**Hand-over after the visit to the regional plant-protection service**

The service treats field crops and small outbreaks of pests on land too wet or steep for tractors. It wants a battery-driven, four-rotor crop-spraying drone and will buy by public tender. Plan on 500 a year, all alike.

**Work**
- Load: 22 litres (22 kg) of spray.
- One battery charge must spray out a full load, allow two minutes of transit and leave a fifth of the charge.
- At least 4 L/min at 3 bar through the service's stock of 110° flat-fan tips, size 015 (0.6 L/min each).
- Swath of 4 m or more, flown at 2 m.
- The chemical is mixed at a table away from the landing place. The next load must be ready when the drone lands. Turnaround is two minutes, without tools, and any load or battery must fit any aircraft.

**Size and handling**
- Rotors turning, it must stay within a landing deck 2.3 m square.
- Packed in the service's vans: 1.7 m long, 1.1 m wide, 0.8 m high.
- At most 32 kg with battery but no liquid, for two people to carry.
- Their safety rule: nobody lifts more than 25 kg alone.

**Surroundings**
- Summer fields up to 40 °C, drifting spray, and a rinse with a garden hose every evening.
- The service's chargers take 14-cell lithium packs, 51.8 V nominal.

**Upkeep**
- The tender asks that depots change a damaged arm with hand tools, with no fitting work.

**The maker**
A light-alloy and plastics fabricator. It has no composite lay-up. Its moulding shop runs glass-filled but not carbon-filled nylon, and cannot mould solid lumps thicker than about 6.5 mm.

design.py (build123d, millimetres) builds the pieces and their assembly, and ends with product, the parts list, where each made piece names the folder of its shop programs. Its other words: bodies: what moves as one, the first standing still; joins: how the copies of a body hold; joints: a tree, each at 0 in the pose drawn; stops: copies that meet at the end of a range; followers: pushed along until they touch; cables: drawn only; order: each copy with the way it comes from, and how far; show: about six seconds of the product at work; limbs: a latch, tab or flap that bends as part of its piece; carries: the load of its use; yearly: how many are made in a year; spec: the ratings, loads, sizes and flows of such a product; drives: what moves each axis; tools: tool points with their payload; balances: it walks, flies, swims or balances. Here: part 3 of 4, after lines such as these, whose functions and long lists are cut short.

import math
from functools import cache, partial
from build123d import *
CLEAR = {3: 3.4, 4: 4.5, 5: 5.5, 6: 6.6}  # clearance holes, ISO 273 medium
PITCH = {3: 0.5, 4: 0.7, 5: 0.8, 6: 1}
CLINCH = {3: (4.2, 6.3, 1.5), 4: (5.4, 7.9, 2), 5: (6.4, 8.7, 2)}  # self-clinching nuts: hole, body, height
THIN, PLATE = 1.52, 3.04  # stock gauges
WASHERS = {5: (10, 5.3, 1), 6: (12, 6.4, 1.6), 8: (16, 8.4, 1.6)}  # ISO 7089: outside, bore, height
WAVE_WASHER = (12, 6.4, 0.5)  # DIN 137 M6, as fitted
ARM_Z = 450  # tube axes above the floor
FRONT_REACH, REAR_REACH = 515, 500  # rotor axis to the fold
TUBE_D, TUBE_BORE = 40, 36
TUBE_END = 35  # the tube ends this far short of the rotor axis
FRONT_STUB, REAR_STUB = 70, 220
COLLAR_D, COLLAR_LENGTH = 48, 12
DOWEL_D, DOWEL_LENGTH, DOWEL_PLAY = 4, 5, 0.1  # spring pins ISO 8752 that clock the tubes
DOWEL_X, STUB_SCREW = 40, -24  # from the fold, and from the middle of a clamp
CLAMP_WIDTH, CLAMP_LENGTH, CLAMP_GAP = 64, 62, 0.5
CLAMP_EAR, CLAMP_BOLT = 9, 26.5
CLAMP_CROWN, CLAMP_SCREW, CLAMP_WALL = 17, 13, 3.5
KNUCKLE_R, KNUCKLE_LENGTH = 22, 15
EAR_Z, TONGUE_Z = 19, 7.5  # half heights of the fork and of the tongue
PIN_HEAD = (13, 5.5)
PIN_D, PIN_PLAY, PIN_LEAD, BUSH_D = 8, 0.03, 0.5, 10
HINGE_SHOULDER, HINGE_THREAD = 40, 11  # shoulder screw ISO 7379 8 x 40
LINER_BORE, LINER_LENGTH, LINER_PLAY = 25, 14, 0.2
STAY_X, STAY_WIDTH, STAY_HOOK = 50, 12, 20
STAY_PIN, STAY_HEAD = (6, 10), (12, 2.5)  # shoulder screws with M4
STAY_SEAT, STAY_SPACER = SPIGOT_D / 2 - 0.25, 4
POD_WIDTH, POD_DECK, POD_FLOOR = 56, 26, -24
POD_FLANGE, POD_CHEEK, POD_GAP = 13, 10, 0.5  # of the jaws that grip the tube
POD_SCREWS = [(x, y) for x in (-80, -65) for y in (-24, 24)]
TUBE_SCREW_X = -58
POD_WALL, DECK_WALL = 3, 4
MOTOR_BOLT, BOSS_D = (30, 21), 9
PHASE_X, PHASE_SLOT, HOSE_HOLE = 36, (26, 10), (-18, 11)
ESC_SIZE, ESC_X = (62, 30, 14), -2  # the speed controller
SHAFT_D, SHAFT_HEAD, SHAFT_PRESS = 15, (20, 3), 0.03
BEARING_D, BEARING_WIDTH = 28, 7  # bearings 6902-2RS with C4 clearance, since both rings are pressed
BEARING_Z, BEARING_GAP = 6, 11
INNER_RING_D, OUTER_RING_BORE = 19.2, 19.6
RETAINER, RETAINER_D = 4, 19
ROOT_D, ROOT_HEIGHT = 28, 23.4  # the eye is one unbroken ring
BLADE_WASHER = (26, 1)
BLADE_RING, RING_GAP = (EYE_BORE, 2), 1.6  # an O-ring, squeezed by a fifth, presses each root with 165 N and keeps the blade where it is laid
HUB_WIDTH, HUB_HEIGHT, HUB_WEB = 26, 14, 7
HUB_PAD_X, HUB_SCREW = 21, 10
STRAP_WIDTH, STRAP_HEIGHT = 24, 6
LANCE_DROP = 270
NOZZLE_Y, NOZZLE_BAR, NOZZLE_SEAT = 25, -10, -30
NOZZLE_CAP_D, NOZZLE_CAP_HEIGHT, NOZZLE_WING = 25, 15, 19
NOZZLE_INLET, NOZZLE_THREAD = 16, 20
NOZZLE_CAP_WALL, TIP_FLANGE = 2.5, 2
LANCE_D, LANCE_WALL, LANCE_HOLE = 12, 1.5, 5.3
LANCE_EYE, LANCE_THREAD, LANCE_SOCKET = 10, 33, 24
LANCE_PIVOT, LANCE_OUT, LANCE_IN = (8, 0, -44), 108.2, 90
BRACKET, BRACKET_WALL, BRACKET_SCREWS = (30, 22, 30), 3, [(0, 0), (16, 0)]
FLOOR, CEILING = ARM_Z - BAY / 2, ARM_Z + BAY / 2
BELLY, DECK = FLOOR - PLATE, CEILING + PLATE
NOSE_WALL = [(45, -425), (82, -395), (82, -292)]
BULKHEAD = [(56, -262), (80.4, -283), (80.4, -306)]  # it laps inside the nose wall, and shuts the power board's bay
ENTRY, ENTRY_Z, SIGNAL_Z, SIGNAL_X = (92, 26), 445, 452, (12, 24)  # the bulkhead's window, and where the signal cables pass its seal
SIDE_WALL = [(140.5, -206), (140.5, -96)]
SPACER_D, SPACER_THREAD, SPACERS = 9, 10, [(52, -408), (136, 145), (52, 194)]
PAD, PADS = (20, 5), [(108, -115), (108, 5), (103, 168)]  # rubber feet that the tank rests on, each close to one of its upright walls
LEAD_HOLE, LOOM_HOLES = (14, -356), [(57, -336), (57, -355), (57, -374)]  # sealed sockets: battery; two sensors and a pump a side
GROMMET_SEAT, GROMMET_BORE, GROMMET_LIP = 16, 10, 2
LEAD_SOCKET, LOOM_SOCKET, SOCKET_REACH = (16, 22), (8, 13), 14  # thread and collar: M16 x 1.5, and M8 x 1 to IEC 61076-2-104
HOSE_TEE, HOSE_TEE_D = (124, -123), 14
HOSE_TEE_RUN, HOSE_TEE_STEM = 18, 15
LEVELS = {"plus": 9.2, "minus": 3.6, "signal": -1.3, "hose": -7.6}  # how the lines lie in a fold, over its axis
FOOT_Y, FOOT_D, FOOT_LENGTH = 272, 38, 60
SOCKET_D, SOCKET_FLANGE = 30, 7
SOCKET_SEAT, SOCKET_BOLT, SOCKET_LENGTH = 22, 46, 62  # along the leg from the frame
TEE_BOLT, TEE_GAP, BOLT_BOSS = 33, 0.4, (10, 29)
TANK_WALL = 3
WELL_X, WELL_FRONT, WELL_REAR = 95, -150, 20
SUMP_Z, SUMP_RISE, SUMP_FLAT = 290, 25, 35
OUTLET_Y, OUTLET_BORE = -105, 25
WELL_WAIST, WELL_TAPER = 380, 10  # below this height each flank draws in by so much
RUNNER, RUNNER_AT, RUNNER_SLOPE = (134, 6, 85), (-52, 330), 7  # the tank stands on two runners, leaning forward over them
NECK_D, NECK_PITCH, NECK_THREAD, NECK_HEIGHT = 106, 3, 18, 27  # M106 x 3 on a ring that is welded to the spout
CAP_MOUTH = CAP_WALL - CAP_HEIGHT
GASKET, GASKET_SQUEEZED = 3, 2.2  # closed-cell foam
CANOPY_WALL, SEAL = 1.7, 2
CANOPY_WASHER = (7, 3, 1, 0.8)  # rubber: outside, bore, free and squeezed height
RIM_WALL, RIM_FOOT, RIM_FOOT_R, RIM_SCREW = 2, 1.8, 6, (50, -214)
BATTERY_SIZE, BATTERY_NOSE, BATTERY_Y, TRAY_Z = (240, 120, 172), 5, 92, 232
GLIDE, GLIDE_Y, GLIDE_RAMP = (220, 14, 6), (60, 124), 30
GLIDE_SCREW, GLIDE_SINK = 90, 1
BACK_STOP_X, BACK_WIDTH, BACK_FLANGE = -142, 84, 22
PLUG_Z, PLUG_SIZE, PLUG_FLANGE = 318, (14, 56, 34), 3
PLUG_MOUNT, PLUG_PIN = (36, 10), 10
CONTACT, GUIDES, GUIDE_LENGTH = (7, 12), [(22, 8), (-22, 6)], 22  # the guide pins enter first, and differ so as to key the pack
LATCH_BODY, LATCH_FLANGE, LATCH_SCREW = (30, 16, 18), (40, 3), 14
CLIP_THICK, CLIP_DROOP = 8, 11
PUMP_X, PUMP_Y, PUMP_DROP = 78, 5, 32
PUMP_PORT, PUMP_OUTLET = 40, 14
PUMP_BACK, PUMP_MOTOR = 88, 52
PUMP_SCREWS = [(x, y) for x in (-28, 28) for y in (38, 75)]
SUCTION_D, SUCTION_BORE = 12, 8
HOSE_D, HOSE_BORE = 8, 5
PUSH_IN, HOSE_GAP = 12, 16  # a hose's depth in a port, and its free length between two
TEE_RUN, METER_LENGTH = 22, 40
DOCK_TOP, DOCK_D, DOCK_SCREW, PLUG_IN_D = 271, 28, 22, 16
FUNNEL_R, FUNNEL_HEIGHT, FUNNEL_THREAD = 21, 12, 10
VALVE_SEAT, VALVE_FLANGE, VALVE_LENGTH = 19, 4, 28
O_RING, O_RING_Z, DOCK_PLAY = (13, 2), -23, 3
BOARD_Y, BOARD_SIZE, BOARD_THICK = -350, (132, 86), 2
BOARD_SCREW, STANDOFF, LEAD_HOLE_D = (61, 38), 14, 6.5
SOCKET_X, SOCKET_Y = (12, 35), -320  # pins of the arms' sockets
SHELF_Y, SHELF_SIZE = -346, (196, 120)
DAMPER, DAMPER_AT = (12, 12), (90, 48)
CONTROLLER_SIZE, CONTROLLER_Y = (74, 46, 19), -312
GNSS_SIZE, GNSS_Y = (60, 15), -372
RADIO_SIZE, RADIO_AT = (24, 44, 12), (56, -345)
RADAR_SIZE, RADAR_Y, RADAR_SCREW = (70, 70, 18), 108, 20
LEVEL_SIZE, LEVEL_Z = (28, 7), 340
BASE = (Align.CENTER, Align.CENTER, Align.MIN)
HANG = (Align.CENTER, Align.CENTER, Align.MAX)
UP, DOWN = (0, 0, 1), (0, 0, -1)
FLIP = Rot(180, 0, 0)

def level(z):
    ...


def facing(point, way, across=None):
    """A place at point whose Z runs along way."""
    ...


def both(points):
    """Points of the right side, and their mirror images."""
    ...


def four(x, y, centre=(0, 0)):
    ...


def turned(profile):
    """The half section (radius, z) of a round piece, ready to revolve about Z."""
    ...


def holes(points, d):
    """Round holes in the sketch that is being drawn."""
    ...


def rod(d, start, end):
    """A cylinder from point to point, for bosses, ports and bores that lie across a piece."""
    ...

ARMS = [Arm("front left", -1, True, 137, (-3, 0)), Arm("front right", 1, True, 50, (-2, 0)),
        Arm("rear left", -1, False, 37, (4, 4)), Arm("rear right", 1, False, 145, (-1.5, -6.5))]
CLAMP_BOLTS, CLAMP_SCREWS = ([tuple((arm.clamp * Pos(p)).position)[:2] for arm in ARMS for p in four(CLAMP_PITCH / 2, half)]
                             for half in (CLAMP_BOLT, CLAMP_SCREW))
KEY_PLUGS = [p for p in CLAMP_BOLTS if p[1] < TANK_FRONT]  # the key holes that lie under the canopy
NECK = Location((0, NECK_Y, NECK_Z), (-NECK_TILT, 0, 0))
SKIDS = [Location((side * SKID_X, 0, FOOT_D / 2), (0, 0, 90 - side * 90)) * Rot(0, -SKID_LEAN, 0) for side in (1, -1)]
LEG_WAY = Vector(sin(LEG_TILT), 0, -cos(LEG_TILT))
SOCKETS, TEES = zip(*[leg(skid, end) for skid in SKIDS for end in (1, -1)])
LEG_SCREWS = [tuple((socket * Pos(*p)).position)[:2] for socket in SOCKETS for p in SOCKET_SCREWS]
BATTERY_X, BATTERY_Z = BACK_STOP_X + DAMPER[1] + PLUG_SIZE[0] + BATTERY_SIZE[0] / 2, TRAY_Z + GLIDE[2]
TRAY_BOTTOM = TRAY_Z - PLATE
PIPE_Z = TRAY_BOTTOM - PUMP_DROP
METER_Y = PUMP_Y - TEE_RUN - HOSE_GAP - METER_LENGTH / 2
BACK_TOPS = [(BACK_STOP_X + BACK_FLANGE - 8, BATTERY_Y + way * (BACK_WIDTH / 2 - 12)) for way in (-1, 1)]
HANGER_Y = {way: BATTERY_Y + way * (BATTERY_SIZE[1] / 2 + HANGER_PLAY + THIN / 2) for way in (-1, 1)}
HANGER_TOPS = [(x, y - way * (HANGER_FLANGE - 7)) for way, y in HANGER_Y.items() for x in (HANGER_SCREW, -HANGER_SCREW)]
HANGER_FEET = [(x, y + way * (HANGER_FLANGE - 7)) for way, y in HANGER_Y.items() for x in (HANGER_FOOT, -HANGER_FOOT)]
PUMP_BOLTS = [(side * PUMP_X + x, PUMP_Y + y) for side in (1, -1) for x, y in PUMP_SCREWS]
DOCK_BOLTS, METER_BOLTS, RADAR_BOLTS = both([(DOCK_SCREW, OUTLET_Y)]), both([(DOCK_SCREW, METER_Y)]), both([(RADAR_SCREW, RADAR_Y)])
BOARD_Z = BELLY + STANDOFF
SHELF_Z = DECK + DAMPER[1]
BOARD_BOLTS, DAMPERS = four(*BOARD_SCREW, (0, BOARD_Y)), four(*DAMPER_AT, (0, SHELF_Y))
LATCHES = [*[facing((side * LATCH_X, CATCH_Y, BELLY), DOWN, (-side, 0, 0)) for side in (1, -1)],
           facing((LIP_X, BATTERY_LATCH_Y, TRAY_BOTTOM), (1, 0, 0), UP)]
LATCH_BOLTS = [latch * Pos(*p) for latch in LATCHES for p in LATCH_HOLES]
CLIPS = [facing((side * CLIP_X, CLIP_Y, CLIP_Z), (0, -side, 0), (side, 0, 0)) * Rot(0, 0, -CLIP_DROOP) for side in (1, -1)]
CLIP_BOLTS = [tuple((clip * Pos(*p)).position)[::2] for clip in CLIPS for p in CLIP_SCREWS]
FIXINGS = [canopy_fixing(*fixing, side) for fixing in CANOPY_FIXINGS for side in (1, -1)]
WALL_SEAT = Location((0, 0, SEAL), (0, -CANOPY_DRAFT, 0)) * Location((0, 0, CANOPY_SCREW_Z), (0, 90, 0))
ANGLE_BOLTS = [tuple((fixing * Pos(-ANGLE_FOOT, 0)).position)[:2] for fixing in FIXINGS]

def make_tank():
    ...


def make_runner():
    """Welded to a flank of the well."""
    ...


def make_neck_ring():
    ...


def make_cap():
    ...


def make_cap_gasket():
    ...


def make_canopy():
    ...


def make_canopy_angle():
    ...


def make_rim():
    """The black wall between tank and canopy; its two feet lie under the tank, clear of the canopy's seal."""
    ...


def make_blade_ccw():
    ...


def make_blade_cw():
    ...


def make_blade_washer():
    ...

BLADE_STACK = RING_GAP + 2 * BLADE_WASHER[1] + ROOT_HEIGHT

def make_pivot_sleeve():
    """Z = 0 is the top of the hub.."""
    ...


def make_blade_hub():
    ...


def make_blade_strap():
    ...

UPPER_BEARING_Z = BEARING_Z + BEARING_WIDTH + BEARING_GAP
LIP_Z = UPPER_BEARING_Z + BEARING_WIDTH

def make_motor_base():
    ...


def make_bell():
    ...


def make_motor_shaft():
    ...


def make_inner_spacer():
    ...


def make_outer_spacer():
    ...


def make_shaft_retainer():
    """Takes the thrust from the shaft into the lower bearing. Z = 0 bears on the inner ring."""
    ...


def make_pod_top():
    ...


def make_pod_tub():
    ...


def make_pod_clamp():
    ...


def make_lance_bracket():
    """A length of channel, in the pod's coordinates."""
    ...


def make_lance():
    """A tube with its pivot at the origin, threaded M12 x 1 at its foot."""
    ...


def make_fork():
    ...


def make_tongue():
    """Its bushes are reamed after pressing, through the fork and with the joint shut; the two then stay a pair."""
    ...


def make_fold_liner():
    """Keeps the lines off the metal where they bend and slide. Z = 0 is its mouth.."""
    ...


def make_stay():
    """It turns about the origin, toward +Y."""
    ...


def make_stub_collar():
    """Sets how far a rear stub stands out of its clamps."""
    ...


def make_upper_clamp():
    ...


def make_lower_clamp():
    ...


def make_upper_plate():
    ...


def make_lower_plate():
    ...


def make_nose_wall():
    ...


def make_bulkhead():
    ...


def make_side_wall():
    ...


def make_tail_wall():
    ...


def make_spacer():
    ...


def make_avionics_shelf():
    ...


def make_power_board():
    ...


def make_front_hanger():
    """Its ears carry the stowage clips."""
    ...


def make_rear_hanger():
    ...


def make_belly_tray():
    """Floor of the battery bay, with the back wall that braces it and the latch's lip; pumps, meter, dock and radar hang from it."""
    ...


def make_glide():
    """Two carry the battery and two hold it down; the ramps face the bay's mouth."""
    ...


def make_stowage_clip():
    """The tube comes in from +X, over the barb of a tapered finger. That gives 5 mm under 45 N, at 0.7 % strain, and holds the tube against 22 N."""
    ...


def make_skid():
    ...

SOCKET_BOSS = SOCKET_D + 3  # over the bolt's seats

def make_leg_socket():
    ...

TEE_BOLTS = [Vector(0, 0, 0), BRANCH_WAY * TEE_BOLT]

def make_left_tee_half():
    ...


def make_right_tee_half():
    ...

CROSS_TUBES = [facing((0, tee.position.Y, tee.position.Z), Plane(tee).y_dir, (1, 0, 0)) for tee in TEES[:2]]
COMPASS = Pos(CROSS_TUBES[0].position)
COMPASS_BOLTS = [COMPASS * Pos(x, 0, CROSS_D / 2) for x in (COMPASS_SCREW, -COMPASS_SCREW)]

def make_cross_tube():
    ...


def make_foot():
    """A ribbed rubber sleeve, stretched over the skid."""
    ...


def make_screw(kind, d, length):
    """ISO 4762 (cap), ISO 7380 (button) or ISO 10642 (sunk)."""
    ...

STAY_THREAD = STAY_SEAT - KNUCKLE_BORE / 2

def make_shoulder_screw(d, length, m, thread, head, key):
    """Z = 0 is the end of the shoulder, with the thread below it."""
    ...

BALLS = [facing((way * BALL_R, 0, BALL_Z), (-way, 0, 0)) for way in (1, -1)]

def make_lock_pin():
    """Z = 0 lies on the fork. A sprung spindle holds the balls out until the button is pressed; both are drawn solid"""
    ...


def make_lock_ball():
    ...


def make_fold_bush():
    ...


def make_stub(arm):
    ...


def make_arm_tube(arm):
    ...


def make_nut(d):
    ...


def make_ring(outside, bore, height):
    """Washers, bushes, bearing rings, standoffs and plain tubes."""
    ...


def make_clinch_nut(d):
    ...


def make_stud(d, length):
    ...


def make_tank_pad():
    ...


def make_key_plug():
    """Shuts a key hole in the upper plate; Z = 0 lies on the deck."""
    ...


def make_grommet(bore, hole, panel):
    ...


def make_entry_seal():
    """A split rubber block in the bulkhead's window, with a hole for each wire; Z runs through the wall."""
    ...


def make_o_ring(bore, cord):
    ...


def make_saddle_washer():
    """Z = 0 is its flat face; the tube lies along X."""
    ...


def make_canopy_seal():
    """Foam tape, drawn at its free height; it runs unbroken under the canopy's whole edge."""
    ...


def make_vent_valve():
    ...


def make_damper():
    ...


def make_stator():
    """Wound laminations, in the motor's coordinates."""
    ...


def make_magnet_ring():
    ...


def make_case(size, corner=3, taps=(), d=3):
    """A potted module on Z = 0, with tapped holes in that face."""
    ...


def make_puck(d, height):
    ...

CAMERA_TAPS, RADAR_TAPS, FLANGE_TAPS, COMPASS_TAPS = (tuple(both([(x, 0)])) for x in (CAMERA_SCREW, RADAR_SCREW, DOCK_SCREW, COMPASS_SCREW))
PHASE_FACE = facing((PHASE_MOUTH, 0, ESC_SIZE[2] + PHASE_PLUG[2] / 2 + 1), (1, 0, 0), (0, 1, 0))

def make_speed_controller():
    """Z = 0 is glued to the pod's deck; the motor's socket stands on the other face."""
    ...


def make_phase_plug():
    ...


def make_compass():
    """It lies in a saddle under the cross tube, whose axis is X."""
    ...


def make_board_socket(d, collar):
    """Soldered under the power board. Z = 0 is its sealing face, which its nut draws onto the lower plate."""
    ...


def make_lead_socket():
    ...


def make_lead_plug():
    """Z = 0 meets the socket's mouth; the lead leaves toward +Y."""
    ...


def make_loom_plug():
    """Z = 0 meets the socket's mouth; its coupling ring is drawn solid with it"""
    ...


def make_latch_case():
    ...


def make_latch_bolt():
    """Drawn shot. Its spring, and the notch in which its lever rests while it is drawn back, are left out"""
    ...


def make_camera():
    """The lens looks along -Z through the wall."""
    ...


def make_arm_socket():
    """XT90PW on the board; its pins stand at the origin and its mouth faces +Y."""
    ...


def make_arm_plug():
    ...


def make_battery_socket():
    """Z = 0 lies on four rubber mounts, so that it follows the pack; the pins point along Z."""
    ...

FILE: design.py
def make_battery():
    """The socket is in the -X end, the handle on the other."""
    length, width, height = BATTERY_SIZE
    with BuildPart() as battery:
        Box(*BATTERY_SIZE, align=BASE)
        fillet(battery.edges().filter_by(Axis.X), 6)
        chamfer(battery.faces().sort_by(Axis.X)[0].edges(), BATTERY_NOSE)
        with BuildSketch(level(height - 60)):
            with Locations((length / 2, 0)):
                RectangleRounded(64, width - 14, 14)
                RectangleRounded(46, width - 34, 6, mode=Mode.SUBTRACT)
        extrude(amount=18)
        bores = [*[(y, CONTACT[0] + 0.2, CONTACT[1]) for y in (PLUG_PIN, -PLUG_PIN)], *[(y, d + 0.1, GUIDE_LENGTH) for y, d in GUIDES]]
        for y, d, depth in bores:
            with Locations(facing((-length / 2, y, PLUG_Z - BATTERY_Z), (-1, 0, 0))):
                CounterSinkHole(d / 2, d / 2 + 1, depth + 1, 90)
    return battery.part


def push_in(mouth, inward, d=SUCTION_D):
    """The seat of a hose in a push-in port."""
    return rod(d, mouth, Vector(mouth) + Vector(inward) * PUSH_IN)


def make_pump(side):
    """The shaft runs along Y through the origin; the inlet faces the middle of the aircraft."""
    with BuildPart() as pump:
        add(rod(60, (0, -20, 0), (0, 20, 0)))
        add(rod(PUMP_MOTOR, (0, 20, 0), (0, PUMP_BACK, 0)))
        with Locations(*[(0, y, PUMP_DROP) for _, y in PUMP_SCREWS[:2]]):
            Box(68, 12, 8, align=HANG)
        add(rod(18, (0, 0, 0), (-side * PUMP_PORT, 0, 0)))
        add(rod(14, (side * PUMP_OUTLET, 0, 0), (side * PUMP_OUTLET, -PUMP_PORT, 0)))
        add(push_in((-side * PUMP_PORT, 0, 0), (side, 0, 0)), mode=Mode.SUBTRACT)
        add(push_in((side * PUMP_OUTLET, -PUMP_PORT, 0), (0, 1, 0), HOSE_D), mode=Mode.SUBTRACT)
        add(rod(6.06, (0, PUMP_BACK, 0), (0, PUMP_BACK - 40, 0)), mode=Mode.SUBTRACT)
        for point in PUMP_SCREWS:
            add(rod(4, (*point, PUMP_DROP), (*point, PUMP_DROP - 8)), mode=Mode.SUBTRACT)
    return pump.part


def make_pump_rotor():
    with BuildPart() as rotor:
        add(rod(6, (0, PUMP_BACK - 39.9, 0), (0, PUMP_BACK + 0.1, 0)))
        add(rod(PUMP_MOTOR - 8, (0, PUMP_BACK + 0.1, 0), (0, PUMP_BACK + 20, 0)))
    return rotor.part


def flanged(d):
    """The flange by which dock and meter hang under the tray, over a pipe through the origin."""
    with BuildPart(mode=Mode.PRIVATE) as flange:
        with BuildSketch(level(PUMP_DROP)):
            RectangleRounded(2 * DOCK_SCREW + 12, 32, 5)
            add(holes(FLANGE_TAPS, d), mode=Mode.SUBTRACT)
        extrude(amount=-7)
    return flange.part


DOCK_MOUTH = METER_Y - METER_LENGTH / 2 - HOSE_GAP - OUTLET_Y
VALVE_Z = SUMP_Z - GROMMET_LIP


def make_dock():
    """The socket that the tank's valve plugs into, with an elbow toward +Y."""
    top, r = DOCK_TOP - PIPE_Z, PLUG_IN_D / 2 + 0.1
    floor = VALVE_Z - VALVE_LENGTH - DOCK_PLAY - PIPE_Z
    with BuildPart() as dock:
        add(rod(DOCK_D, (0, 0, -11), (0, 0, top)))
        add(rod(18, (0, 0, 0), (0, DOCK_MOUTH, 0)))
        add(flanged(4))
        revolve(turned([(0, -4), (4, -4), (4, floor), (r, floor), (r, top - 3), (r + 2.5, top), (0, top)]), Axis.Z, mode=Mode.SUBTRACT)
        add(rod(SUCTION_BORE - 0.5, (0, 0, 0), (0, DOCK_MOUTH, 0)), mode=Mode.SUBTRACT)
        add(push_in((0, DOCK_MOUTH, 0), (0, -1, 0)), mode=Mode.SUBTRACT)
    return dock.part


def make_dock_funnel():
    """Screwed onto the dock, whose top is Z = 0; it leads the valve in from wherever the frame's windows leave it."""
    r, throat = DOCK_D / 2, PLUG_IN_D / 2 + 2.5
    with BuildPart() as funnel:
        revolve(turned([(r, -FUNNEL_THREAD), (r + 3, -FUNNEL_THREAD), (r + 3, 2), (FUNNEL_R + 3, FUNNEL_HEIGHT - 2), (FUNNEL_R + 3, FUNNEL_HEIGHT),
                        (FUNNEL_R, FUNNEL_HEIGHT), (throat, 0), (r, 0)]), Axis.Z)
    return funnel.part


def make_outlet_valve():
    """Z = 0 bears on the tank's bushing, which its barb spreads; the strainer stands inside the tank. The neck lets it cant in the dock."""
    r, seat, barb = PLUG_IN_D / 2, VALVE_SEAT / 2 + 0.4, TANK_WALL + 2 * GROMMET_LIP
    end, groove = -VALVE_LENGTH, O_RING[0] / 2
    with BuildPart() as valve:
        revolve(turned([
            (4, end), (r - 1.5, end), (r, end + 2), (r, O_RING_Z - 1.4), (groove, O_RING_Z - 1.4), (groove, O_RING_Z + 1.4), (r, O_RING_Z + 1.4),
            (r, O_RING_Z + 3), (r - 1, O_RING_Z + 4), (r - 1, -VALVE_FLANGE - 3), (r + 2, -VALVE_FLANGE), (17, -VALVE_FLANGE), (17, 0), (seat, 0),
            (seat, barb), (seat + 0.5, barb), (9, barb + 4), (9, 44), (0, 44), (0, 42), (7, 42), (7, 0), (4, -3)]), Axis.Z)
        with Locations((0, 0, 26)):
            with PolarLocations(8, 4):
                Box(6, 7, 28, mode=Mode.SUBTRACT)
    return valve.part


def make_flow_meter():
    half = METER_LENGTH / 2
    with BuildPart() as meter:
        add(rod(18, (0, -half, 0), (0, half, 0)))
        add(rod(28, (0, 0, -12), (0, 0, PUMP_DROP)))
        add(flanged(3))
        add(rod(SUCTION_BORE, (0, -half, 0), (0, half, 0)), mode=Mode.SUBTRACT)
        for way in (1, -1):
            add(push_in((0, way * half, 0), (0, -way, 0)), mode=Mode.SUBTRACT)
    return meter.part


def make_suction_tee():
    with BuildPart() as tee:
        add(rod(18, (-TEE_RUN, 0, 0), (TEE_RUN, 0, 0)))
        add(rod(17, (0, 0, 0), (0, -TEE_RUN, 0)))
        add(rod(SUCTION_BORE, (-TEE_RUN, 0, 0), (TEE_RUN, 0, 0)), mode=Mode.SUBTRACT)
        add(rod(SUCTION_BORE - 0.5, (0, 0, 0), (0, -TEE_RUN, 0)), mode=Mode.SUBTRACT)
        for way in (Vector(1, 0, 0), Vector(-1, 0, 0), Vector(0, -1, 0)):
            add(push_in(way * TEE_RUN, -way), mode=Mode.SUBTRACT)
    return tee.part


HOSE_TEE_Z = ARM_Z + LEVELS["hose"] - FLOOR


def make_hose_tee():
    """A bulkhead tee, M14 x 1; Z = 0 lies on the plate."""
    with BuildPart() as tee:
        with BuildSketch():
            RegularPolygon(17 / 2, 6, major_radius=False)
        extrude(amount=5)
        add(rod(HOSE_TEE_D, (0, 0, -HOSE_TEE_STEM), (0, 0, 0)))
        add(rod(12, (0, 0, 0), (0, 0, HOSE_TEE_Z)))
        add(rod(14, (0, -HOSE_TEE_RUN, HOSE_TEE_Z), (0, HOSE_TEE_RUN, HOSE_TEE_Z)))
        add(rod(HOSE_BORE, (0, -HOSE_TEE_RUN, HOSE_TEE_Z), (0, HOSE_TEE_RUN, HOSE_TEE_Z)), mode=Mode.SUBTRACT)
        add(rod(HOSE_BORE - 0.5, (0, 0, -HOSE_TEE_STEM), (0, 0, HOSE_TEE_Z)), mode=Mode.SUBTRACT)
        add(push_in((0, 0, -HOSE_TEE_STEM), UP, HOSE_D), mode=Mode.SUBTRACT)
    return tee.part


def make_pressure_hose(side):
    """From a pump's outlet up to its bulkhead tee."""
    x, y, (tee_x, tee_y) = side * (PUMP_X + PUMP_OUTLET), PUMP_Y - PUMP_PORT, HOSE_TEE
    with BuildPart() as hose:
        with BuildLine() as path:
            FilletPolyline((x, y + PUSH_IN, PIPE_Z), (x, y - 27, PIPE_Z), (side * tee_x, tee_y, SUMP_Z),
                           (side * tee_x, tee_y, FLOOR - HOSE_TEE_STEM + PUSH_IN), radius=4 * HOSE_D)
        with BuildSketch(Plane(path.wire() @ 0, z_dir=path.wire() % 0)):
            Circle(HOSE_D / 2)
            Circle(HOSE_BORE / 2, mode=Mode.SUBTRACT)
        sweep(path=path.wire())
    return hose.part


NOZZLE_INLET_AT = (NOZZLE_INLET, 0, 14)


def make_nozzle_body():
    """Z = 0 is the lance's foot: its socket above, the inlet beside it, the anti-drip valve opposite, two outlets M20 x 1.5 below."""
    bar, knob = NOZZLE_BAR, LANCE_PIVOT[2] + TUBE_D / 2
    with BuildPart() as body:
        add(rod(18, (0, 0, bar - 9), (0, 0, LANCE_SOCKET)))
        add(rod(15, (0, -NOZZLE_Y, bar), (0, NOZZLE_Y, bar)))
        add(rod(12, (knob, 0, bar), (NOZZLE_INLET, 0, bar)))
        add(rod(22, (knob, 0, bar), (knob + 12, 0, bar)))
        add(rod(13, (NOZZLE_INLET, 0, bar - 7), NOZZLE_INLET_AT))
        for y in (NOZZLE_Y, -NOZZLE_Y):
            add(rod(17, (0, y, bar + 9), (0, y, NOZZLE_SEAT)))
            add(rod(NOZZLE_THREAD, (0, y, NOZZLE_SEAT + 12), (0, y, NOZZLE_SEAT)))
            add(rod(5, (0, y, bar), (0, y, NOZZLE_SEAT)), mode=Mode.SUBTRACT)
        add(rod(4, (0, -NOZZLE_Y, bar - 3), (0, NOZZLE_Y, bar - 3)), mode=Mode.SUBTRACT)
        add(rod(3.5, (0, 0, bar - 3), (NOZZLE_INLET, 0, bar - 3)), mode=Mode.SUBTRACT)
        add(rod(5, (NOZZLE_INLET, 0, bar - 5.5), NOZZLE_INLET_AT), mode=Mode.SUBTRACT)
        add(rod(LANCE_D, (0, 0, -1.5), (0, 0, LANCE_SOCKET)), mode=Mode.SUBTRACT)
    return body.part


def make_nozzle_cap():
    """A wing nut, M20 x 1.5, that holds the tip. Z = 0 bears on the tip's flange."""
    r, top = NOZZLE_THREAD / 2, NOZZLE_CAP_HEIGHT - NOZZLE_CAP_WALL
    with BuildPart() as cap:
        with BuildSketch(level(top)):
            Circle(NOZZLE_CAP_D / 2 + 0.3)
            SlotOverall(2 * NOZZLE_WING, 3.2, rotation=45)
        extrude(amount=-NOZZLE_CAP_HEIGHT, taper=1.5)
        Cylinder(r, top, align=BASE, mode=Mode.SUBTRACT)
        Hole(11 / 2)
    return cap.part


def make_spray_tip():
    with BuildPart() as tip:
        revolve(turned([(2.5, 0), (7.5, 0), (7.5, -TIP_FLANGE), (5.2, -TIP_FLANGE), (5.2, -10, 1.5), (0.6, -10), (0.6, -8), (2.5, -6)]), Axis.Z)
        with Locations((0, 0, -10)):
            Box(12, 1.4, 2, mode=Mode.SUBTRACT)
    return tip.part


# ================================================================ places
def stand(points, z, turn=Location()):
    return [Pos(*p[:2], z) * turn for p in points]


def on_arms(origin, places):
    """These places on each arm in turn, from one of its origins."""
    return [getattr(arm, origin) * place for arm in ARMS for place in places]


def bolted(place, half):
    """A cross bolt and its nut."""
    return place * Pos(0, 0, half), place * FLIP * Pos(0, 0, half)


FRONT, REAR = ARMS[:2], ARMS[2:]
PIVOTS = [pivot for arm in ARMS for pivot in arm.pivots]
BLADES = {hand: [pivot * Pos(0, 0, RING_GAP + BLADE_WASHER[1] + ROOT_HEIGHT / 2) for arm in ARMS if arm.hand == hand for pivot in arm.pivots]
          for hand in (1, -1)}
TIPS = on_arms("nozzle", stand([(0, NOZZLE_Y), (0, -NOZZLE_Y)], NOZZLE_SEAT))
CAP = NECK * Pos(0, 0, NECK_HEIGHT + GASKET_SQUEEZED)
CLAMP_HALVES = {way: on_arms("clamp", [facing((0, 0, 0), (1, 0, 0), (0, way, 0))]) for way in (1, -1)}
COLLARS = [arm.clamp * facing((CLAMP_LENGTH / 2, 0, 0), (1, 0, 0), UP) for arm in REAR]
SADDLES = on_arms("lance", [facing((0, way * (BRACKET[1] / 2 - BRACKET_WALL), 0), (0, -way, 0), UP) for way in (1, -1)])
LANCE_BOLTS = [bolted(arm.lance * facing((0, 0, 0), (0, -1, 0)), BRACKET[1] / 2) for arm in ARMS]
CONTROLLERS = [arm.motor * Pos(ESC_X, 0, -DECK_WALL) * FLIP for arm in ARMS]
LOCKS = [arm.lock * Pos(0, 0, EAR_Z) for arm in ARMS]
LINERS = on_arms("fold", [facing((way * LINER_PLAY, 0, 0), (way, 0, 0)) for way in (-1, 1)])
TUBE_DOWELS = on_arms("fold", [facing((x, way * (TUBE_D / 2 - 0.15 - DOWEL_LENGTH), 0), (0, way, 0)) for x in (-DOWEL_X, DOWEL_X) for way in (1, -1)])
STAY_PINS = {way: [arm.fold * facing((way * STAY_X, 0, 0), DOWN) for arm in REAR] for way in (-1, 1)}  # Z runs down from the tube's axis
STAYS = [arm.fold * facing((-STAY_X, 0, -TUBE_D / 2 - STAY_SPACER - PLATE / 2), (0, 0, arm.side), (-1, 0, 0)) for arm in REAR]
FLANK = Vector(WELL_TAPER, 0, WELL_WAIST - SUMP_Z).normalized()
RUNNER_TOP = Vector(WELL_X, RUNNER_AT[0], WELL_WAIST) - FLANK * (WELL_WAIST - RUNNER_AT[1]) + FLANK.cross(Vector(0, -RUNNER[1] / 2, 0))
RUNNERS = [facing((side * RUNNER_TOP.X, RUNNER_TOP.Y, RUNNER_TOP.Z), (side * FLANK.X, 0, FLANK.Z), (0, 1, 0)) for side in (1, -1)]

SOCKET_BOLTS = [bolted(socket * facing(LEG_WAY * SOCKET_BOLT, (0, 1, 0)), SOCKET_BOSS / 2 + 0.08) for socket in SOCKETS]
TEE_CROSS_BOLTS = [bolted(tee * facing(point, (0, 1, 0)), BOLT_BOSS[1] / 2) for point in TEE_BOLTS for tee in TEES]
CLIP_STUDS = [facing((x, HANGER_Y[-1] + THIN / 2, z), (0, -1, 0)) for x, z in CLIP_BOLTS]
BATTERY_SOCKET = facing((BACK_STOP_X + DAMPER[1], BATTERY_Y, PLUG_Z), (1, 0, 0), (0, 1, 0))
SOCKET_MOUNTS = [BATTERY_SOCKET * place for place in stand(four(*PLUG_MOUNT), -DAMPER[1])]

GLIDES = [*[Pos(0, y, TRAY_Z) for y in GLIDE_Y], *[Pos(0, y, BELLY) * FLIP for y in GLIDE_Y]]
GLIDE_BOLTS = [glide * Pos(x, 0) for glide in GLIDES for x in (GLIDE_SCREW, -GLIDE_SCREW)]
LEADS, SENSOR_LEADS, PUMP_LEADS = (stand(both(points), FLOOR) for points in ([LEAD_HOLE], LOOM_HOLES[:2], LOOM_HOLES[2:]))
PUMPS = [Pos(side * PUMP_X, PUMP_Y, PIPE_Z) for side in (1, -1)]
SUCTION = [*[facing((0, y - PUSH_IN, PIPE_Z), (0, 1, 0)) for y in (OUTLET_Y + DOCK_MOUTH, METER_Y + METER_LENGTH / 2)],
           *[facing((side * (TEE_RUN - PUSH_IN), PUMP_Y, PIPE_Z), (side, 0, 0)) for side in (1, -1)]]
CAMERA = facing((0, NOSE_WALL[0][1] + THIN / 2, ARM_Z), (0, 1, 0), (1, 0, 0))
LEVEL_SENSOR = facing((0, HANGER_Y[-1] - THIN / 2, LEVEL_Z), (0, -1, 0))
BOARD_TOP, SHELF_TOP = BOARD_Z + BOARD_THICK, SHELF_Z + THIN
ARM_SOCKETS = [Pos(arm.side * SOCKET_X[arm.front], SOCKET_Y, BOARD_TOP) for arm in ARMS]

if __name__ == "__main__":
    cap_screw, button, sunk = (partial(make_screw, kind) for kind in ("cap", "button", "sunk"))
    blade_ccw = make_blade_ccw()
    blade_cw = make_blade_cw()
    blade_washer = make_blade_washer()
    blade_hub = make_blade_hub()
    blade_strap = make_blade_strap()
    motor_base = make_motor_base()
    bell = make_bell()
    motor_shaft = make_motor_shaft()
    inner_spacer = make_inner_spacer()
    outer_spacer = make_outer_spacer()
    shaft_retainer = make_shaft_retainer()
    pod_top = make_pod_top()
    pod_tub = make_pod_tub()
    lance_bracket = make_lance_bracket()
    lance = make_lance()
    fork = make_fork()
    tongue = make_tongue()
    fold_bush = make_fold_bush()
    fold_liner = make_fold_liner()
    hinge_pin = make_shoulder_screw(PIN_D, HINGE_SHOULDER, 6, HINGE_THREAD, PIN_HEAD, 4)
    lock_pin = make_lock_pin()
    lock_ball = make_lock_ball()
    stay = make_stay()
    stay_screw = make_shoulder_screw(*STAY_PIN, 4, STAY_THREAD, STAY_HEAD, 3)
    dowel = make_ring(DOWEL_D, 2.4, DOWEL_LENGTH)
    front_stub, rear_stub = make_stub(FRONT[0]), make_stub(REAR[0])
    front_tube, rear_tube = make_arm_tube(FRONT[0]), make_arm_tube(REAR[0])
    stub_collar = make_stub_collar()
    pod_clamp = make_pod_clamp()
    lower_clamp = make_lower_clamp()
    upper_clamp = make_upper_clamp()
    nozzle_cap = make_nozzle_cap()
    side_wall = make_side_wall()
    spacer = make_spacer()
    canopy_angle = make_canopy_angle()
    glide = make_glide()
    latch_case = make_latch_case()
    latch_bolt = make_latch_bolt()
    runner = make_runner()
    stowage_clip = make_stowage_clip()
    skid = make_skid()
    leg_socket = make_leg_socket()
    cross_tube = make_cross_tube()
    foot = make_foot()
    left_tee_half = make_left_tee_half()
    right_tee_half = make_right_tee_half()
    stator = make_stator()
    magnet_ring = make_magnet_ring()
    pivot_sleeve = make_pivot_sleeve()
    speed_controller = make_speed_controller()
    phase_plug = make_phase_plug()
    nozzle_body = make_nozzle_body()
    spray_tip = make_spray_tip()
    tank_pad = make_tank_pad()
    key_plug = make_key_plug()
    lead_socket = make_lead_socket()
    lead_plug = make_lead_plug()
    loom_socket = make_board_socket(*LOOM_SOCKET)
    loom_plug = make_loom_plug()
    saddle_washer = make_saddle_washer()
    damper = make_damper()
    hose_tee = make_hose_tee()
    pump_rotor = make_pump_rotor()
    arm_socket = make_arm_socket()
    arm_plug = make_arm_plug()
    assembly = Compound(children=[
        Pos(0, 0, BELLY) * make_lower_plate(),  # Lower plate
        Pos(0, 0, CEILING) * make_upper_plate(),  # Upper plate
        Pos(0, 0, ARM_Z) * make_nose_wall(),  # Nose wall
        Pos(0, 0, ARM_Z) * make_bulkhead(),  # Bulkhead
        facing((0, BULKHEAD[0][1], ENTRY_Z), (0, -1, 0), (1, 0, 0)) * make_entry_seal(),  # Entry seal
        Pos(0, 0, ARM_Z) * make_tail_wall(),  # Tail wall
        *[place * side_wall for place in stand(both([(SIDE_WALL[0][0], 0)]), ARM_Z)],  # Side wall
        *[place * spacer for place in stand(both(SPACERS), FLOOR)],  # Spacer
        *[place * cap_screw(4, 10) for place in stand(both(SPACERS), BELLY, FLIP) + stand(both(SPACERS), DECK)],  # Spacer screw
        *[place * lower_clamp for place in CLAMP_HALVES[-1]],  # Lower clamp
        *[place * upper_clamp for place in CLAMP_HALVES[1]],  # Upper clamp
        *[place * cap_screw(4, 16) for place in stand(CLAMP_BOLTS, ARM_Z + CLAMP_EAR)],  # Clamp bolt
        *[place * sunk(4, 12) for place in stand(CLAMP_SCREWS, DECK)],  # Plate screw
        *[place * cap_screw(4, 12) for place in stand(CLAMP_SCREWS, BELLY, FLIP)],  # Clamp screw
        *[arm.clamp * Pos(STUB_SCREW, 0, -TUBE_D / 2 - CLAMP_WALL) * FLIP * button(4, 6) for arm in ARMS],  # Stub screw
        *[place * key_plug for place in stand(KEY_PLUGS, DECK)],  # Key plug
        *[place * tank_pad for place in stand(both(PADS), DECK, FLIP)],  # Tank pad

        *[arm.fold * front_stub for arm in FRONT],  # Front stub
        *[arm.fold * rear_stub for arm in REAR],  # Rear stub
        *[place * stub_collar for place in COLLARS],  # Stub collar
        *[place * facing((COLLAR_D / 2, 0, COLLAR_LENGTH / 2), (1, 0, 0)) * button(4, 6) for place in COLLARS],  # Collar screw
        *[arm.fold * fork for arm in ARMS],  # Fork
        *[arm.fold * tongue for arm in ARMS],  # Tongue
        *[pin * fold_bush for arm in ARMS for pin in (arm.hinge, arm.lock)],  # Fold bush
        *[place * fold_liner for place in LINERS],  # Fold liner
        *[arm.hinge * Pos(0, 0, EAR_Z - HINGE_SHOULDER) * hinge_pin for arm in ARMS],  # Hinge pin
        *[arm.hinge * Pos(0, 0, EAR_Z - HINGE_SHOULDER) * make_ring(*WASHERS[8]) for arm in ARMS],  # Hinge washer
        *[arm.hinge * Pos(0, 0, EAR_Z - HINGE_SHOULDER) * FLIP * make_nut(6) for arm in ARMS],  # Hinge nut
        *[place * lock_pin for place in LOCKS],  # Lock pin
        *[place * ball * lock_ball for place in LOCKS for ball in BALLS],  # Lock ball
        *[arm.fold * front_tube for arm in FRONT],  # Front tube
        *[arm.fold * rear_tube for arm in REAR],  # Rear tube
        *[place * dowel for place in TUBE_DOWELS],  # Tube dowel
        *[place * stay for place in STAYS],  # Stay
        *[place * Pos(0, 0, TUBE_D / 2) * make_ring(STAY_WIDTH, CLEAR[6], STAY_SPACER) for place in STAY_PINS[-1]],  # Stay spacer
        *[place * Pos(0, 0, TUBE_D / 2 + STAY_SPACER + PLATE) * make_ring(*WAVE_WASHER) for place in STAY_PINS[-1]],  # Stay wave washer
        *[place * Pos(0, 0, STAY_SEAT) * stay_screw for place in STAY_PINS[-1] + STAY_PINS[1]],  # Stay screw

        *[arm.pod * pod_top for arm in ARMS],  # Pod top
        *[arm.pod * pod_tub for arm in ARMS],  # Pod tub
        *[arm.pod * pod_clamp for arm in ARMS],  # Pod clamp
        *[arm.pod * Pos(*HOSE_HOLE, POD_FLOOR) * make_grommet(GROMMET_BORE, GROMMET_SEAT, POD_WALL) for arm in ARMS],  # Pod grommet
        *[place * cap_screw(3, 20) for place in on_arms("pod", stand(POD_SCREWS, POD_FLANGE))],  # Pod screw
        *[arm.pod * Pos(TUBE_SCREW_X, 0, COLLAR_D / 2) * button(4, 6) for arm in ARMS],  # Tube screw
        *[place * speed_controller for place in CONTROLLERS],  # Speed controller
        *[place * PHASE_FACE * phase_plug for place in CONTROLLERS],  # Phase plug
        *[place * cap_screw(4, 55) for place in on_arms("pod", stand(four(*MOTOR_BOLT), POD_FLOOR, FLIP))],  # Motor screw
        *[arm.motor * motor_base for arm in ARMS],  # Motor base
        *[arm.motor * stator for arm in ARMS],  # Stator
        *[arm.motor * Pos(0, 0, z) * make_ring(BEARING_D, OUTER_RING_BORE, BEARING_WIDTH) for arm in ARMS for z in (BEARING_Z, UPPER_BEARING_Z)],  # Bearing outer ring
        *[arm.rotor * Pos(0, 0, z) * make_ring(INNER_RING_D, SHAFT_D, BEARING_WIDTH) for arm in ARMS for z in (BEARING_Z, UPPER_BEARING_Z)],  # Bearing inner ring
        *[arm.motor * Pos(0, 0, BEARING_Z + BEARING_WIDTH) * outer_spacer for arm in ARMS],  # Outer spacer
        *[arm.rotor * Pos(0, 0, z) * inner_spacer for arm in ARMS for z in (BEARING_Z + BEARING_WIDTH, LIP_Z)],  # Inner spacer
        *[arm.rotor * motor_shaft for arm in ARMS],  # Motor shaft
        *[arm.rotor * bell for arm in ARMS],  # Bell
        *[arm.rotor * magnet_ring for arm in ARMS],  # Magnet ring
        *[arm.rotor * Pos(0, 0, BEARING_Z) * FLIP * shaft_retainer for arm in ARMS],  # Shaft retainer
        *[arm.rotor * Pos(0, 0, BEARING_Z - RETAINER) * FLIP * sunk(4, 12) for arm in ARMS],  # Retainer screw
        *[arm.hub * blade_hub for arm in ARMS],  # Blade hub
        *[place * cap_screw(4, 12) for place in on_arms("hub", stand(four(HUB_SCREW, HUB_SCREW), HUB_WEB))],  # Hub screw
        *[pivot * pivot_sleeve for pivot in PIVOTS],  # Pivot sleeve
        *[pivot * Pos(0, 0, RING_GAP / 2) * make_o_ring(*BLADE_RING) for pivot in PIVOTS],  # Blade O-ring
        *[pivot * Pos(0, 0, z) * blade_washer for pivot in PIVOTS for z in (RING_GAP, BLADE_STACK - BLADE_WASHER[1])],  # Blade washer
        *[place * blade_ccw for place in BLADES[1]],  # Blade CCW
        *[place * blade_cw for place in BLADES[-1]],  # Blade CW
        *[arm.hub * Pos(0, 0, HUB_HEIGHT + BLADE_STACK) * blade_strap for arm in ARMS],  # Blade strap
        *[pivot * Pos(0, 0, BLADE_STACK + STRAP_HEIGHT) * make_ring(*WASHERS[6]) for pivot in PIVOTS],  # Bolt washer
        *[pivot * Pos(0, 0, BLADE_STACK + STRAP_HEIGHT + WASHERS[6][2]) * cap_screw(6, 50) for pivot in PIVOTS],  # Blade bolt

        *[arm.pod * lance_bracket for arm in ARMS],  # Lance bracket
        *[place * button(4, 10) for place in on_arms("pod", stand(BRACKET_SCREWS, POD_FLOOR - BRACKET_WALL, FLIP))],  # Bracket screw
        *[arm.lance * lance for arm in ARMS],  # Lance
        *[place * saddle_washer for place in SADDLES],  # Saddle washer
        *[head * cap_screw(5, 30) for head, _ in LANCE_BOLTS],  # Lance bolt
        *[place * make_nut(5) for _, place in LANCE_BOLTS],  # Lance nut
        *[arm.nozzle * Location((0, 0, LANCE_SOCKET), (0, 0, 30)) * make_nut(LANCE_D) for arm in ARMS],  # Jam nut
        *[arm.nozzle * nozzle_body for arm in ARMS],  # Nozzle body
        *[place * spray_tip for place in TIPS],  # Spray tip
        *[place * Pos(0, 0, -TIP_FLANGE) * nozzle_cap for place in TIPS],  # Nozzle cap
        *[place * latch_case for place in LATCHES],  # Latch case
        *[place * latch_bolt for place in LATCHES],  # Latch bolt
        *[place * Pos(0, 0, LATCH_FLANGE[1]) * button(4, 10) for place in LATCH_BOLTS],  # Latch screw
        *[place * Pos(0, 0, -PLATE) * FLIP * make_clinch_nut(4) for place in LATCH_BOLTS],  # Latch nut

        make_tank(),  # Tank
        *[place * runner for place in RUNNERS],  # Runner
        NECK * make_neck_ring(),  # Neck ring
        CAP * make_cap(),  # Cap
        CAP * Pos(0, 0, -GASKET) * make_cap_gasket(),  # Cap gasket
        CAP * make_vent_valve(),  # Vent valve
        Pos(0, OUTLET_Y, SUMP_Z) * make_grommet(VALVE_SEAT, OUTLET_BORE, TANK_WALL),  # Tank bushing
        Pos(0, OUTLET_Y, VALVE_Z) * make_outlet_valve(),  # Outlet valve
        Pos(0, OUTLET_Y, VALVE_Z + O_RING_Z) * make_o_ring(*O_RING),  # Valve O-ring
        make_canopy(),  # Canopy
        Pos(0, 0, DECK) * make_canopy_seal(),  # Canopy seal
        make_rim(),  # Rim
        *[fixing * canopy_angle for fixing in FIXINGS],  # Canopy angle
        *[fixing * WALL_SEAT * make_ring(*CANOPY_WASHER[:3]) for fixing in FIXINGS],  # Canopy washer
        *[fixing * WALL_SEAT * Pos(0, 0, CANOPY_WASHER[3]) * button(3, 8) for fixing in FIXINGS],  # Canopy screw
        *[fixing * WALL_SEAT * Pos(0, 0, -CANOPY_WALL - THIN) * FLIP * make_clinch_nut(3) for fixing in FIXINGS],  # Canopy nut
        *[place * button(3, 8) for place in stand(ANGLE_BOLTS, DECK + THIN) + stand(both([RIM_SCREW]), DECK + RIM_FOOT)],  # Deck screw
        *[place * make_clinch_nut(3) for place in stand(ANGLE_BOLTS + both([RIM_SCREW]), CEILING, FLIP)],  # Deck nut

        *[place * skid for place in SKIDS],  # Skid
        *[place * facing((0, y, 0), (0, 1, 0)) * foot for place in SKIDS for y in (FOOT_Y, -FOOT_Y)],  # Foot
        *[place * leg_socket for place in SOCKETS],  # Leg socket
        *[place * make_clinch_nut(5) for place in stand(LEG_SCREWS, FLOOR)],  # Floor nut
        *[place * cap_screw(5, 16) for place in stand(LEG_SCREWS, BELLY - SOCKET_FLANGE, FLIP)],  # Leg screw
        *[place * left_tee_half for place in TEES],  # Left tee half
        *[place * right_tee_half for place in TEES],  # Right tee half
        *[place * cross_tube for place in CROSS_TUBES],  # Cross tube
        *[head * cap_screw(4, 40) for head, _ in SOCKET_BOLTS],  # Socket bolt
        *[head * cap_screw(4, 35) for head, _ in TEE_CROSS_BOLTS],  # Tee bolt
        *[place * make_nut(4) for _, place in SOCKET_BOLTS + TEE_CROSS_BOLTS],  # Leg nut

        make_belly_tray(),  # Belly tray
        make_front_hanger(),  # Front hanger
        make_rear_hanger(),  # Rear hanger
        *[place * make_clinch_nut(4) for place in stand(HANGER_FEET, TRAY_Z + THIN) + stand(HANGER_TOPS, BELLY - THIN, FLIP)],  # Hanger nut
        *[place * button(4, 8) for place in stand(HANGER_FEET, TRAY_BOTTOM, FLIP) + stand(HANGER_TOPS, FLOOR)],  # Hanger screw
        *[place * make_clinch_nut(4) for place in stand(BACK_TOPS, BELLY - PLATE, FLIP)],  # Tray nut
        *[place * button(4, 10) for place in stand(BACK_TOPS, FLOOR)],  # Tray screw
        *[place * glide for place in GLIDES],  # Glide
        *[place * Pos(0, 0, GLIDE[2] - GLIDE_SINK) * sunk(3, 10) for place in GLIDE_BOLTS],  # Glide screw
        *[place * Pos(0, 0, -PLATE) * FLIP * make_clinch_nut(3) for place in GLIDE_BOLTS],  # Glide nut
        *[place * stowage_clip for place in CLIPS],  # Stowage clip
        *[place * make_stud(5, 20) for place in CLIP_STUDS],  # Clip stud
        *[place * Pos(0, 0, THIN + CLIP_THICK) * make_ring(*WASHERS[5]) for place in CLIP_STUDS],  # Clip washer
        *[place * Pos(0, 0, THIN + CLIP_THICK + WASHERS[5][2]) * make_nut(5) for place in CLIP_STUDS],  # Clip nut
        BATTERY_SOCKET * make_battery_socket(),  # Battery socket
        *[place * damper for place in SOCKET_MOUNTS],  # Socket mount
        *[place * end * button(3, 8) for end in (FLIP * Pos(0, 0, PLATE), Pos(0, 0, DAMPER[1] + PLUG_FLANGE)) for place in SOCKET_MOUNTS],  # Socket screw
        Pos(BATTERY_X, BATTERY_Y, BATTERY_Z) * make_battery(),  # Battery

        PUMPS[0] * make_pump(1),  # Right pump
        PUMPS[1] * make_pump(-1),  # Left pump
        *[place * pump_rotor for place in PUMPS],  # Pump rotor
        Pos(0, OUTLET_Y, PIPE_Z) * make_dock(),  # Dock
        Pos(0, OUTLET_Y, DOCK_TOP) * make_dock_funnel(),  # Dock funnel
        Pos(0, METER_Y, PIPE_Z) * make_flow_meter(),  # Flow meter
        Pos(0, PUMP_Y, PIPE_Z) * make_suction_tee(),  # Suction tee
        *[place * make_ring(SUCTION_D, SUCTION_BORE, HOSE_GAP + 2 * PUSH_IN) for place in SUCTION],  # Suction hose
        *[place * button(4, 10) for place in stand(PUMP_BOLTS + DOCK_BOLTS, TRAY_Z)],  # Pump screw
        *[place * button(3, 10) for place in stand(METER_BOLTS + RADAR_BOLTS, TRAY_Z)],  # Sensor screw
        *[place * hose_tee for place in stand(both([HOSE_TEE]), FLOOR)],  # Hose tee
        *[place * make_nut(HOSE_TEE_D) for place in stand(both([HOSE_TEE]), BELLY, FLIP)],  # Bulkhead nut
        make_pressure_hose(1),  # Right pressure hose
        make_pressure_hose(-1),  # Left pressure hose

        Pos(0, BOARD_Y, BOARD_Z) * make_power_board(),  # Power board
        *[place * make_ring(CLINCH[3][0], 3, STANDOFF) for place in stand(BOARD_BOLTS, BELLY)],  # Standoff
        *[place * button(3, 8) for place in stand(BOARD_BOLTS, BOARD_TOP)],  # Board screw
        *[place * arm_socket for place in ARM_SOCKETS],  # Arm socket
        *[place * arm_plug for place in ARM_SOCKETS],  # Arm plug
        *[place * lead_socket for place in LEADS],  # Lead socket
        *[place * Pos(0, 0, -PLATE) * Rot(180, 0, 30) * make_nut(LEAD_SOCKET[0]) for place in LEADS],  # Lead nut
        *[place * Pos(0, 0, -SOCKET_REACH) * lead_plug for place in LEADS],  # Lead plug
        *[place * loom_socket for place in SENSOR_LEADS],  # Sensor socket
        *[place * loom_socket for place in PUMP_LEADS],  # Pump socket
        *[place * Pos(0, 0, -PLATE) * FLIP * make_nut(LOOM_SOCKET[0]) for place in SENSOR_LEADS + PUMP_LEADS],  # Loom nut
        *[place * Pos(0, 0, -SOCKET_REACH) * loom_plug for place in SENSOR_LEADS],  # Sensor plug
        *[place * Pos(0, 0, -SOCKET_REACH) * loom_plug for place in PUMP_LEADS],  # Pump plug
        Pos(0, SHELF_Y, SHELF_Z) * make_avionics_shelf(),  # Avionics shelf
        *[place * damper for place in stand(DAMPERS, DECK)],  # Damper
        *[place * button(3, 6) for place in stand(DAMPERS, CEILING, FLIP) + stand(DAMPERS, SHELF_TOP)],  # Damper screw
        Pos(0, CONTROLLER_Y, SHELF_TOP) * make_case(CONTROLLER_SIZE),  # Flight controller
        Pos(0, GNSS_Y, SHELF_TOP) * make_puck(*GNSS_SIZE),  # GNSS receiver
        COMPASS * make_compass(),  # Compass
        *[place * cap_screw(3, 25) for place in COMPASS_BOLTS],  # Compass screw
        Pos(*RADIO_AT, SHELF_TOP) * make_case(RADIO_SIZE),  # Radio
        CAMERA * make_camera(),  # Camera
        *[CAMERA * place * button(3, 8) for place in stand(CAMERA_TAPS, -THIN, FLIP)],  # Camera screw
        Pos(0, RADAR_Y, TRAY_BOTTOM) * FLIP * make_case(RADAR_SIZE, 8, RADAR_TAPS),  # Radar
        LEVEL_SENSOR * make_puck(*LEVEL_SIZE),  # Level sensor
    ])


# ================================================================ the product
def xyz(v):
    return [round(c, 4) + 0.0 for c in Vector(v)]


def z_of(place):
    return Plane(place).z_dir


def x_of(place):
    return Plane(place).x_dir


def copies(name, count=1, group=0):
    """The group-th set of count copies."""
    return [f"{name}-{group * count + k + 1}" for k in range(count)]


def nth(name, k):
    return f"{name}-{k + 1}"


def thread(male, d, pitch, start, end):
    return {"male": male, "d": d, "pitch": pitch, "from": xyz(start), "to": xyz(end)}


def taps(d, points, z, depth):
    return [thread(False, d, PITCH[d], (*p, z), (*p, z + depth)) for p in points]


def made(material, finish, **more):
    return {"material": material, "finish": finish, **more}


def standard(size):
    """Screws, nuts and washers are stainless, because the spray reaches them."""
    return {"bought": size, **({"material": "stainless steel 304", "finish": "stainless steel"} if size.startswith(("ISO", "DIN")) else {})}


def unit(name, material, finish, grams, **more):
    return {"bought": name, "material": material, "finish": finish, "grams": grams, **more}


BAR, TUBE_ALLOY, SHEET_ALLOY, DIE_ALLOY = "aluminium 6061-T6", "aluminium 6063-T6", "aluminium 5052-H32", "aluminium A380"
STAINLESS, NYLON = "stainless steel 303", "PA6-GF30"
ANODISED, BLACK, BLACK_PLASTIC, BLACK_RUBBER, GREY_PLASTIC = "black anodised", "black paint", "black plastic", "black rubber", "grey plastic"
MOTOR_NAME = "frameless outrunner motor 9620 (wound stator and magnet rotor), 36 slots, 42 poles, 100 rpm/V, 51.8 V, 4 kW peak"
PUMP_NAME = "diaphragm pump with brushless motor and driver, 51.8 V 60 W, 4 L/min, 0.6 MPa"
LOCK_NAME = "self-locking ball-lock pin 8 x 32, hardened stainless, with push button, 65 kN in double shear"
LATCH_NAME = "flanged spring latch, 8 mm stainless bolt, stroke 15, spring 12 to 30 N, with rest position"

MADE = {
    "Tank": made("HDPE", "#eceeee plastic"),
    "Runner": made("HDPE", "#eceeee plastic"),
    "Neck ring": made("HDPE", "#eceeee plastic",
                      threads=[thread(True, NECK_D, NECK_PITCH, (0, 0, NECK_HEIGHT), (0, 0, NECK_HEIGHT - NECK_THREAD - 2))]),
    "Cap": made("PP", "#f2f2f2 plastic", threads=[thread(False, NECK_D, NECK_PITCH, (0, 0, CAP_MOUTH), (0, 0, -1.5 * NECK_PITCH))]),
    "Cap gasket": made("foam", BLACK_RUBBER),
    "Canopy": made("ABS", "#f26a12 plastic"),
    "Canopy angle": made(SHEET_ALLOY, "aluminium"),
    "Rim": made(NYLON, BLACK_PLASTIC),
    "Blade CCW": made(NYLON, "#2a2b2e plastic"),
    "Blade CW": made(NYLON, "#2a2b2e plastic"),
    "Blade washer": made("acetal (POM)", BLACK_PLASTIC),
    "Pivot sleeve": made(STAINLESS, "stainless steel"),
    "Blade hub": made(BAR, ANODISED),
    "Blade strap": made(BAR, ANODISED),
    "Motor base": made(BAR, ANODISED),
    "Bell": made(BAR, ANODISED),
    "Motor shaft": made(STAINLESS, "blackened steel"),
    "Inner spacer": made(BAR, "aluminium"),
    "Outer spacer": made(BAR, "aluminium"),
    "Shaft retainer": made(STAINLESS, "stainless steel"),
    "Pod top": made(DIE_ALLOY, BLACK),
    "Pod tub": made(DIE_ALLOY, BLACK),
    "Lance bracket": made(BAR, ANODISED),
    "Lance": made(BAR, ANODISED, threads=[thread(True, LANCE_D, 1, (0, 0, -LANCE_DROP), (0, 0, LANCE_THREAD - LANCE_DROP))]),
    "Fork": made(BAR, ANODISED),
    "Tongue": made(BAR, ANODISED),
    "Fold liner": made("PA6", BLACK_PLASTIC),
    "Stay": made(BAR, ANODISED),
    "Stub collar": made(BAR, ANODISED),
    "Lower clamp": made(BAR, ANODISED),
    "Upper clamp": made(BAR, ANODISED),
    "Pod clamp": made(DIE_ALLOY, BLACK),
    "Upper plate": made(BAR, ANODISED),
    "Lower plate": made(BAR, ANODISED),
    "Nose wall": made(SHEET_ALLOY, ANODISED),
    "Bulkhead": made(SHEET_ALLOY, ANODISED),
    "Side wall": made(SHEET_ALLOY, ANODISED),
    "Tail wall": made(SHEET_ALLOY, ANODISED),
    "Spacer": made(BAR, "aluminium"),
    "Avionics shelf": made(SHEET_ALLOY, "aluminium"),
    "Power board": made("FR4", "green plastic"),
    "Front hanger": made(SHEET_ALLOY, ANODISED),
    "Rear hanger": made(SHEET_ALLOY, ANODISED),
    "Belly tray": made(SHEET_ALLOY, ANODISED),
    "Glide": made("acetal (POM)", BLACK_PLASTIC),
    "Stowage clip": made("acetal (POM)", BLACK_PLASTIC),
    "Skid": made(TUBE_ALLOY, ANODISED),
    "Leg socket": made(DIE_ALLOY, BLACK),
    "Left tee half": made(NYLON, BLACK_PLASTIC),
    "Right tee half": made(NYLON, BLACK_PLASTIC),
    "Cross tube": made(BAR, ANODISED),
    "Foot": made("rubber EPDM", BLACK_RUBBER),
}

STANDARD = {
    "ISO4762 M3x20": ["Pod screw"],
    "ISO4762 M3x25": ["Compass screw"],
    "ISO4762 M4x10": ["Spacer screw"],
    "ISO4762 M4x12": ["Clamp screw", "Hub screw"],
    "ISO4762 M4x16": ["Clamp bolt"],
    "ISO4762 M4x35": ["Tee bolt"],
    "ISO4762 M4x40": ["Socket bolt"],
    "ISO4762 M4x55": ["Motor screw"],
    "ISO4762 M5x16": ["Leg screw"],
    "ISO4762 M5x30": ["Lance bolt"],
    "ISO4762 M6x50": ["Blade bolt"],
    "ISO7380 M3x6": ["Damper screw"],
    "ISO7380 M3x8": ["Canopy screw", "Deck screw", "Camera screw", "Board screw", "Socket screw"],
    "ISO7380 M3x10": ["Sensor screw"],
    "ISO7380 M4x6": ["Collar screw", "Tube screw", "Stub screw"],
    "ISO7380 M4x8": ["Hanger screw"],
    "ISO7380 M4x10": ["Bracket screw", "Tray screw", "Latch screw", "Pump screw"],
    "ISO10642 M3x10": ["Glide screw"],
    "ISO10642 M4x12": ["Retainer screw", "Plate screw"],
    "ISO10511 M4": ["Leg nut"],
    "ISO7040 M5": ["Clip nut", "Lance nut"],
    "ISO7040 M6": ["Hinge nut"],
    "ISO4035 M8x1": ["Loom nut"],
    "ISO4035 M12x1": ["Jam nut"],
    "ISO4035 M14x1": ["Bulkhead nut"],
    "ISO7089 M5": ["Clip washer"],
    "ISO7089 M6": ["Bolt washer"],
    "ISO7089 M8": ["Hinge washer"],
    "DIN137 M6": ["Stay wave washer"],
    "CLINCH M3": ["Canopy nut", "Deck nut", "Glide nut"],
    "CLINCH M4": ["Hanger nut", "Tray nut", "Latch nut"],
    "CLINCH M5": ["Floor nut"],
    "STUD M5x20": ["Clip stud"],
    "STANDOFF M3x14": ["Standoff"],
    "FOOT 20x5": ["Tank pad"],
    "ORING 16x2": ["Blade O-ring"],
    "ORING 13x2": ["Valve O-ring"],
    "BEARING 6902": ["Bearing outer ring", "Bearing inner ring"],  # bought as 6902-2RS/C4
}
TUBES = {"Front stub": FRONT_STUB, "Rear stub": REAR_STUB, "Front tube": FRONT_REACH - KNUCKLE_LENGTH - TUBE_END,
         "Rear tube": REAR_REACH - KNUCKLE_LENGTH - TUBE_END}
POLES_OF = {"Pump": 3, "Sensor": 4}  # so that no sensor fits a pump's socket
UNITS = {
    # The glass ply keeps the carbon off the aluminium spigots.
    **{name: unit(f"roll-wrapped carbon tube 40 x 36 with a glass ply inside, {length} long, jig-drilled", "carbon fibre", "#232427 plastic",
                  round(0.37 * length)) for name, length in TUBES.items()},
    "Tube dowel": unit("spring pin ISO 8752 4 x 5", "stainless steel", "stainless steel", 0.3),
    "Key plug": unit("rubber plug for a 4.5 mm hole", "rubber EPDM", BLACK_RUBBER, 0.1),
    "Stator": unit(MOTOR_NAME, "steel", "copper", 620),
    "Magnet ring": unit(MOTOR_NAME, "steel", BLACK, 190),
    "Speed controller": unit("potted sensorless motor controller, 14S, 80 A, 120 A peak", "aluminium", BLACK, 85),
    "Phase plug": unit("keyed three-pole motor plug, 60 A, 100 A peak", "PA6", "yellow plastic", 8),
    "Hinge pin": unit("shoulder screw ISO 7379 8 x 40, M6, class 12.9, zinc flake", "alloy steel", "zinc steel", 23,
                      threads=[thread(True, 6, PITCH[6], (0, 0, 0), (0, 0, -HINGE_THREAD))]),
    "Lock pin": unit(LOCK_NAME, "stainless steel", "stainless steel", 22),
    "Lock ball": unit(LOCK_NAME, "stainless steel", "stainless steel", 0.1),
    "Stay screw": unit("low-head shoulder screw 6 x 10, M4", "stainless steel", "stainless steel", 5,
                       threads=[thread(True, 4, PITCH[4], (0, 0, 0), (0, 0, -STAY_THREAD))]),
    "Stay spacer": unit("nylon spacer 6.6 x 12 x 4", "PA6", BLACK_PLASTIC, 0.4),
    "Latch case": unit(LATCH_NAME, "aluminium", ANODISED, 28),
    "Latch bolt": unit(LATCH_NAME, "stainless steel", "stainless steel", 30),
    "Fold bush": unit("wrapped bronze bush 8 x 10 x 15", "phosphor bronze", "bronze", 4),
    "Saddle washer": unit("saddle washer for 12 mm tube, 18 across, M5", "PA6", BLACK_PLASTIC, 1),
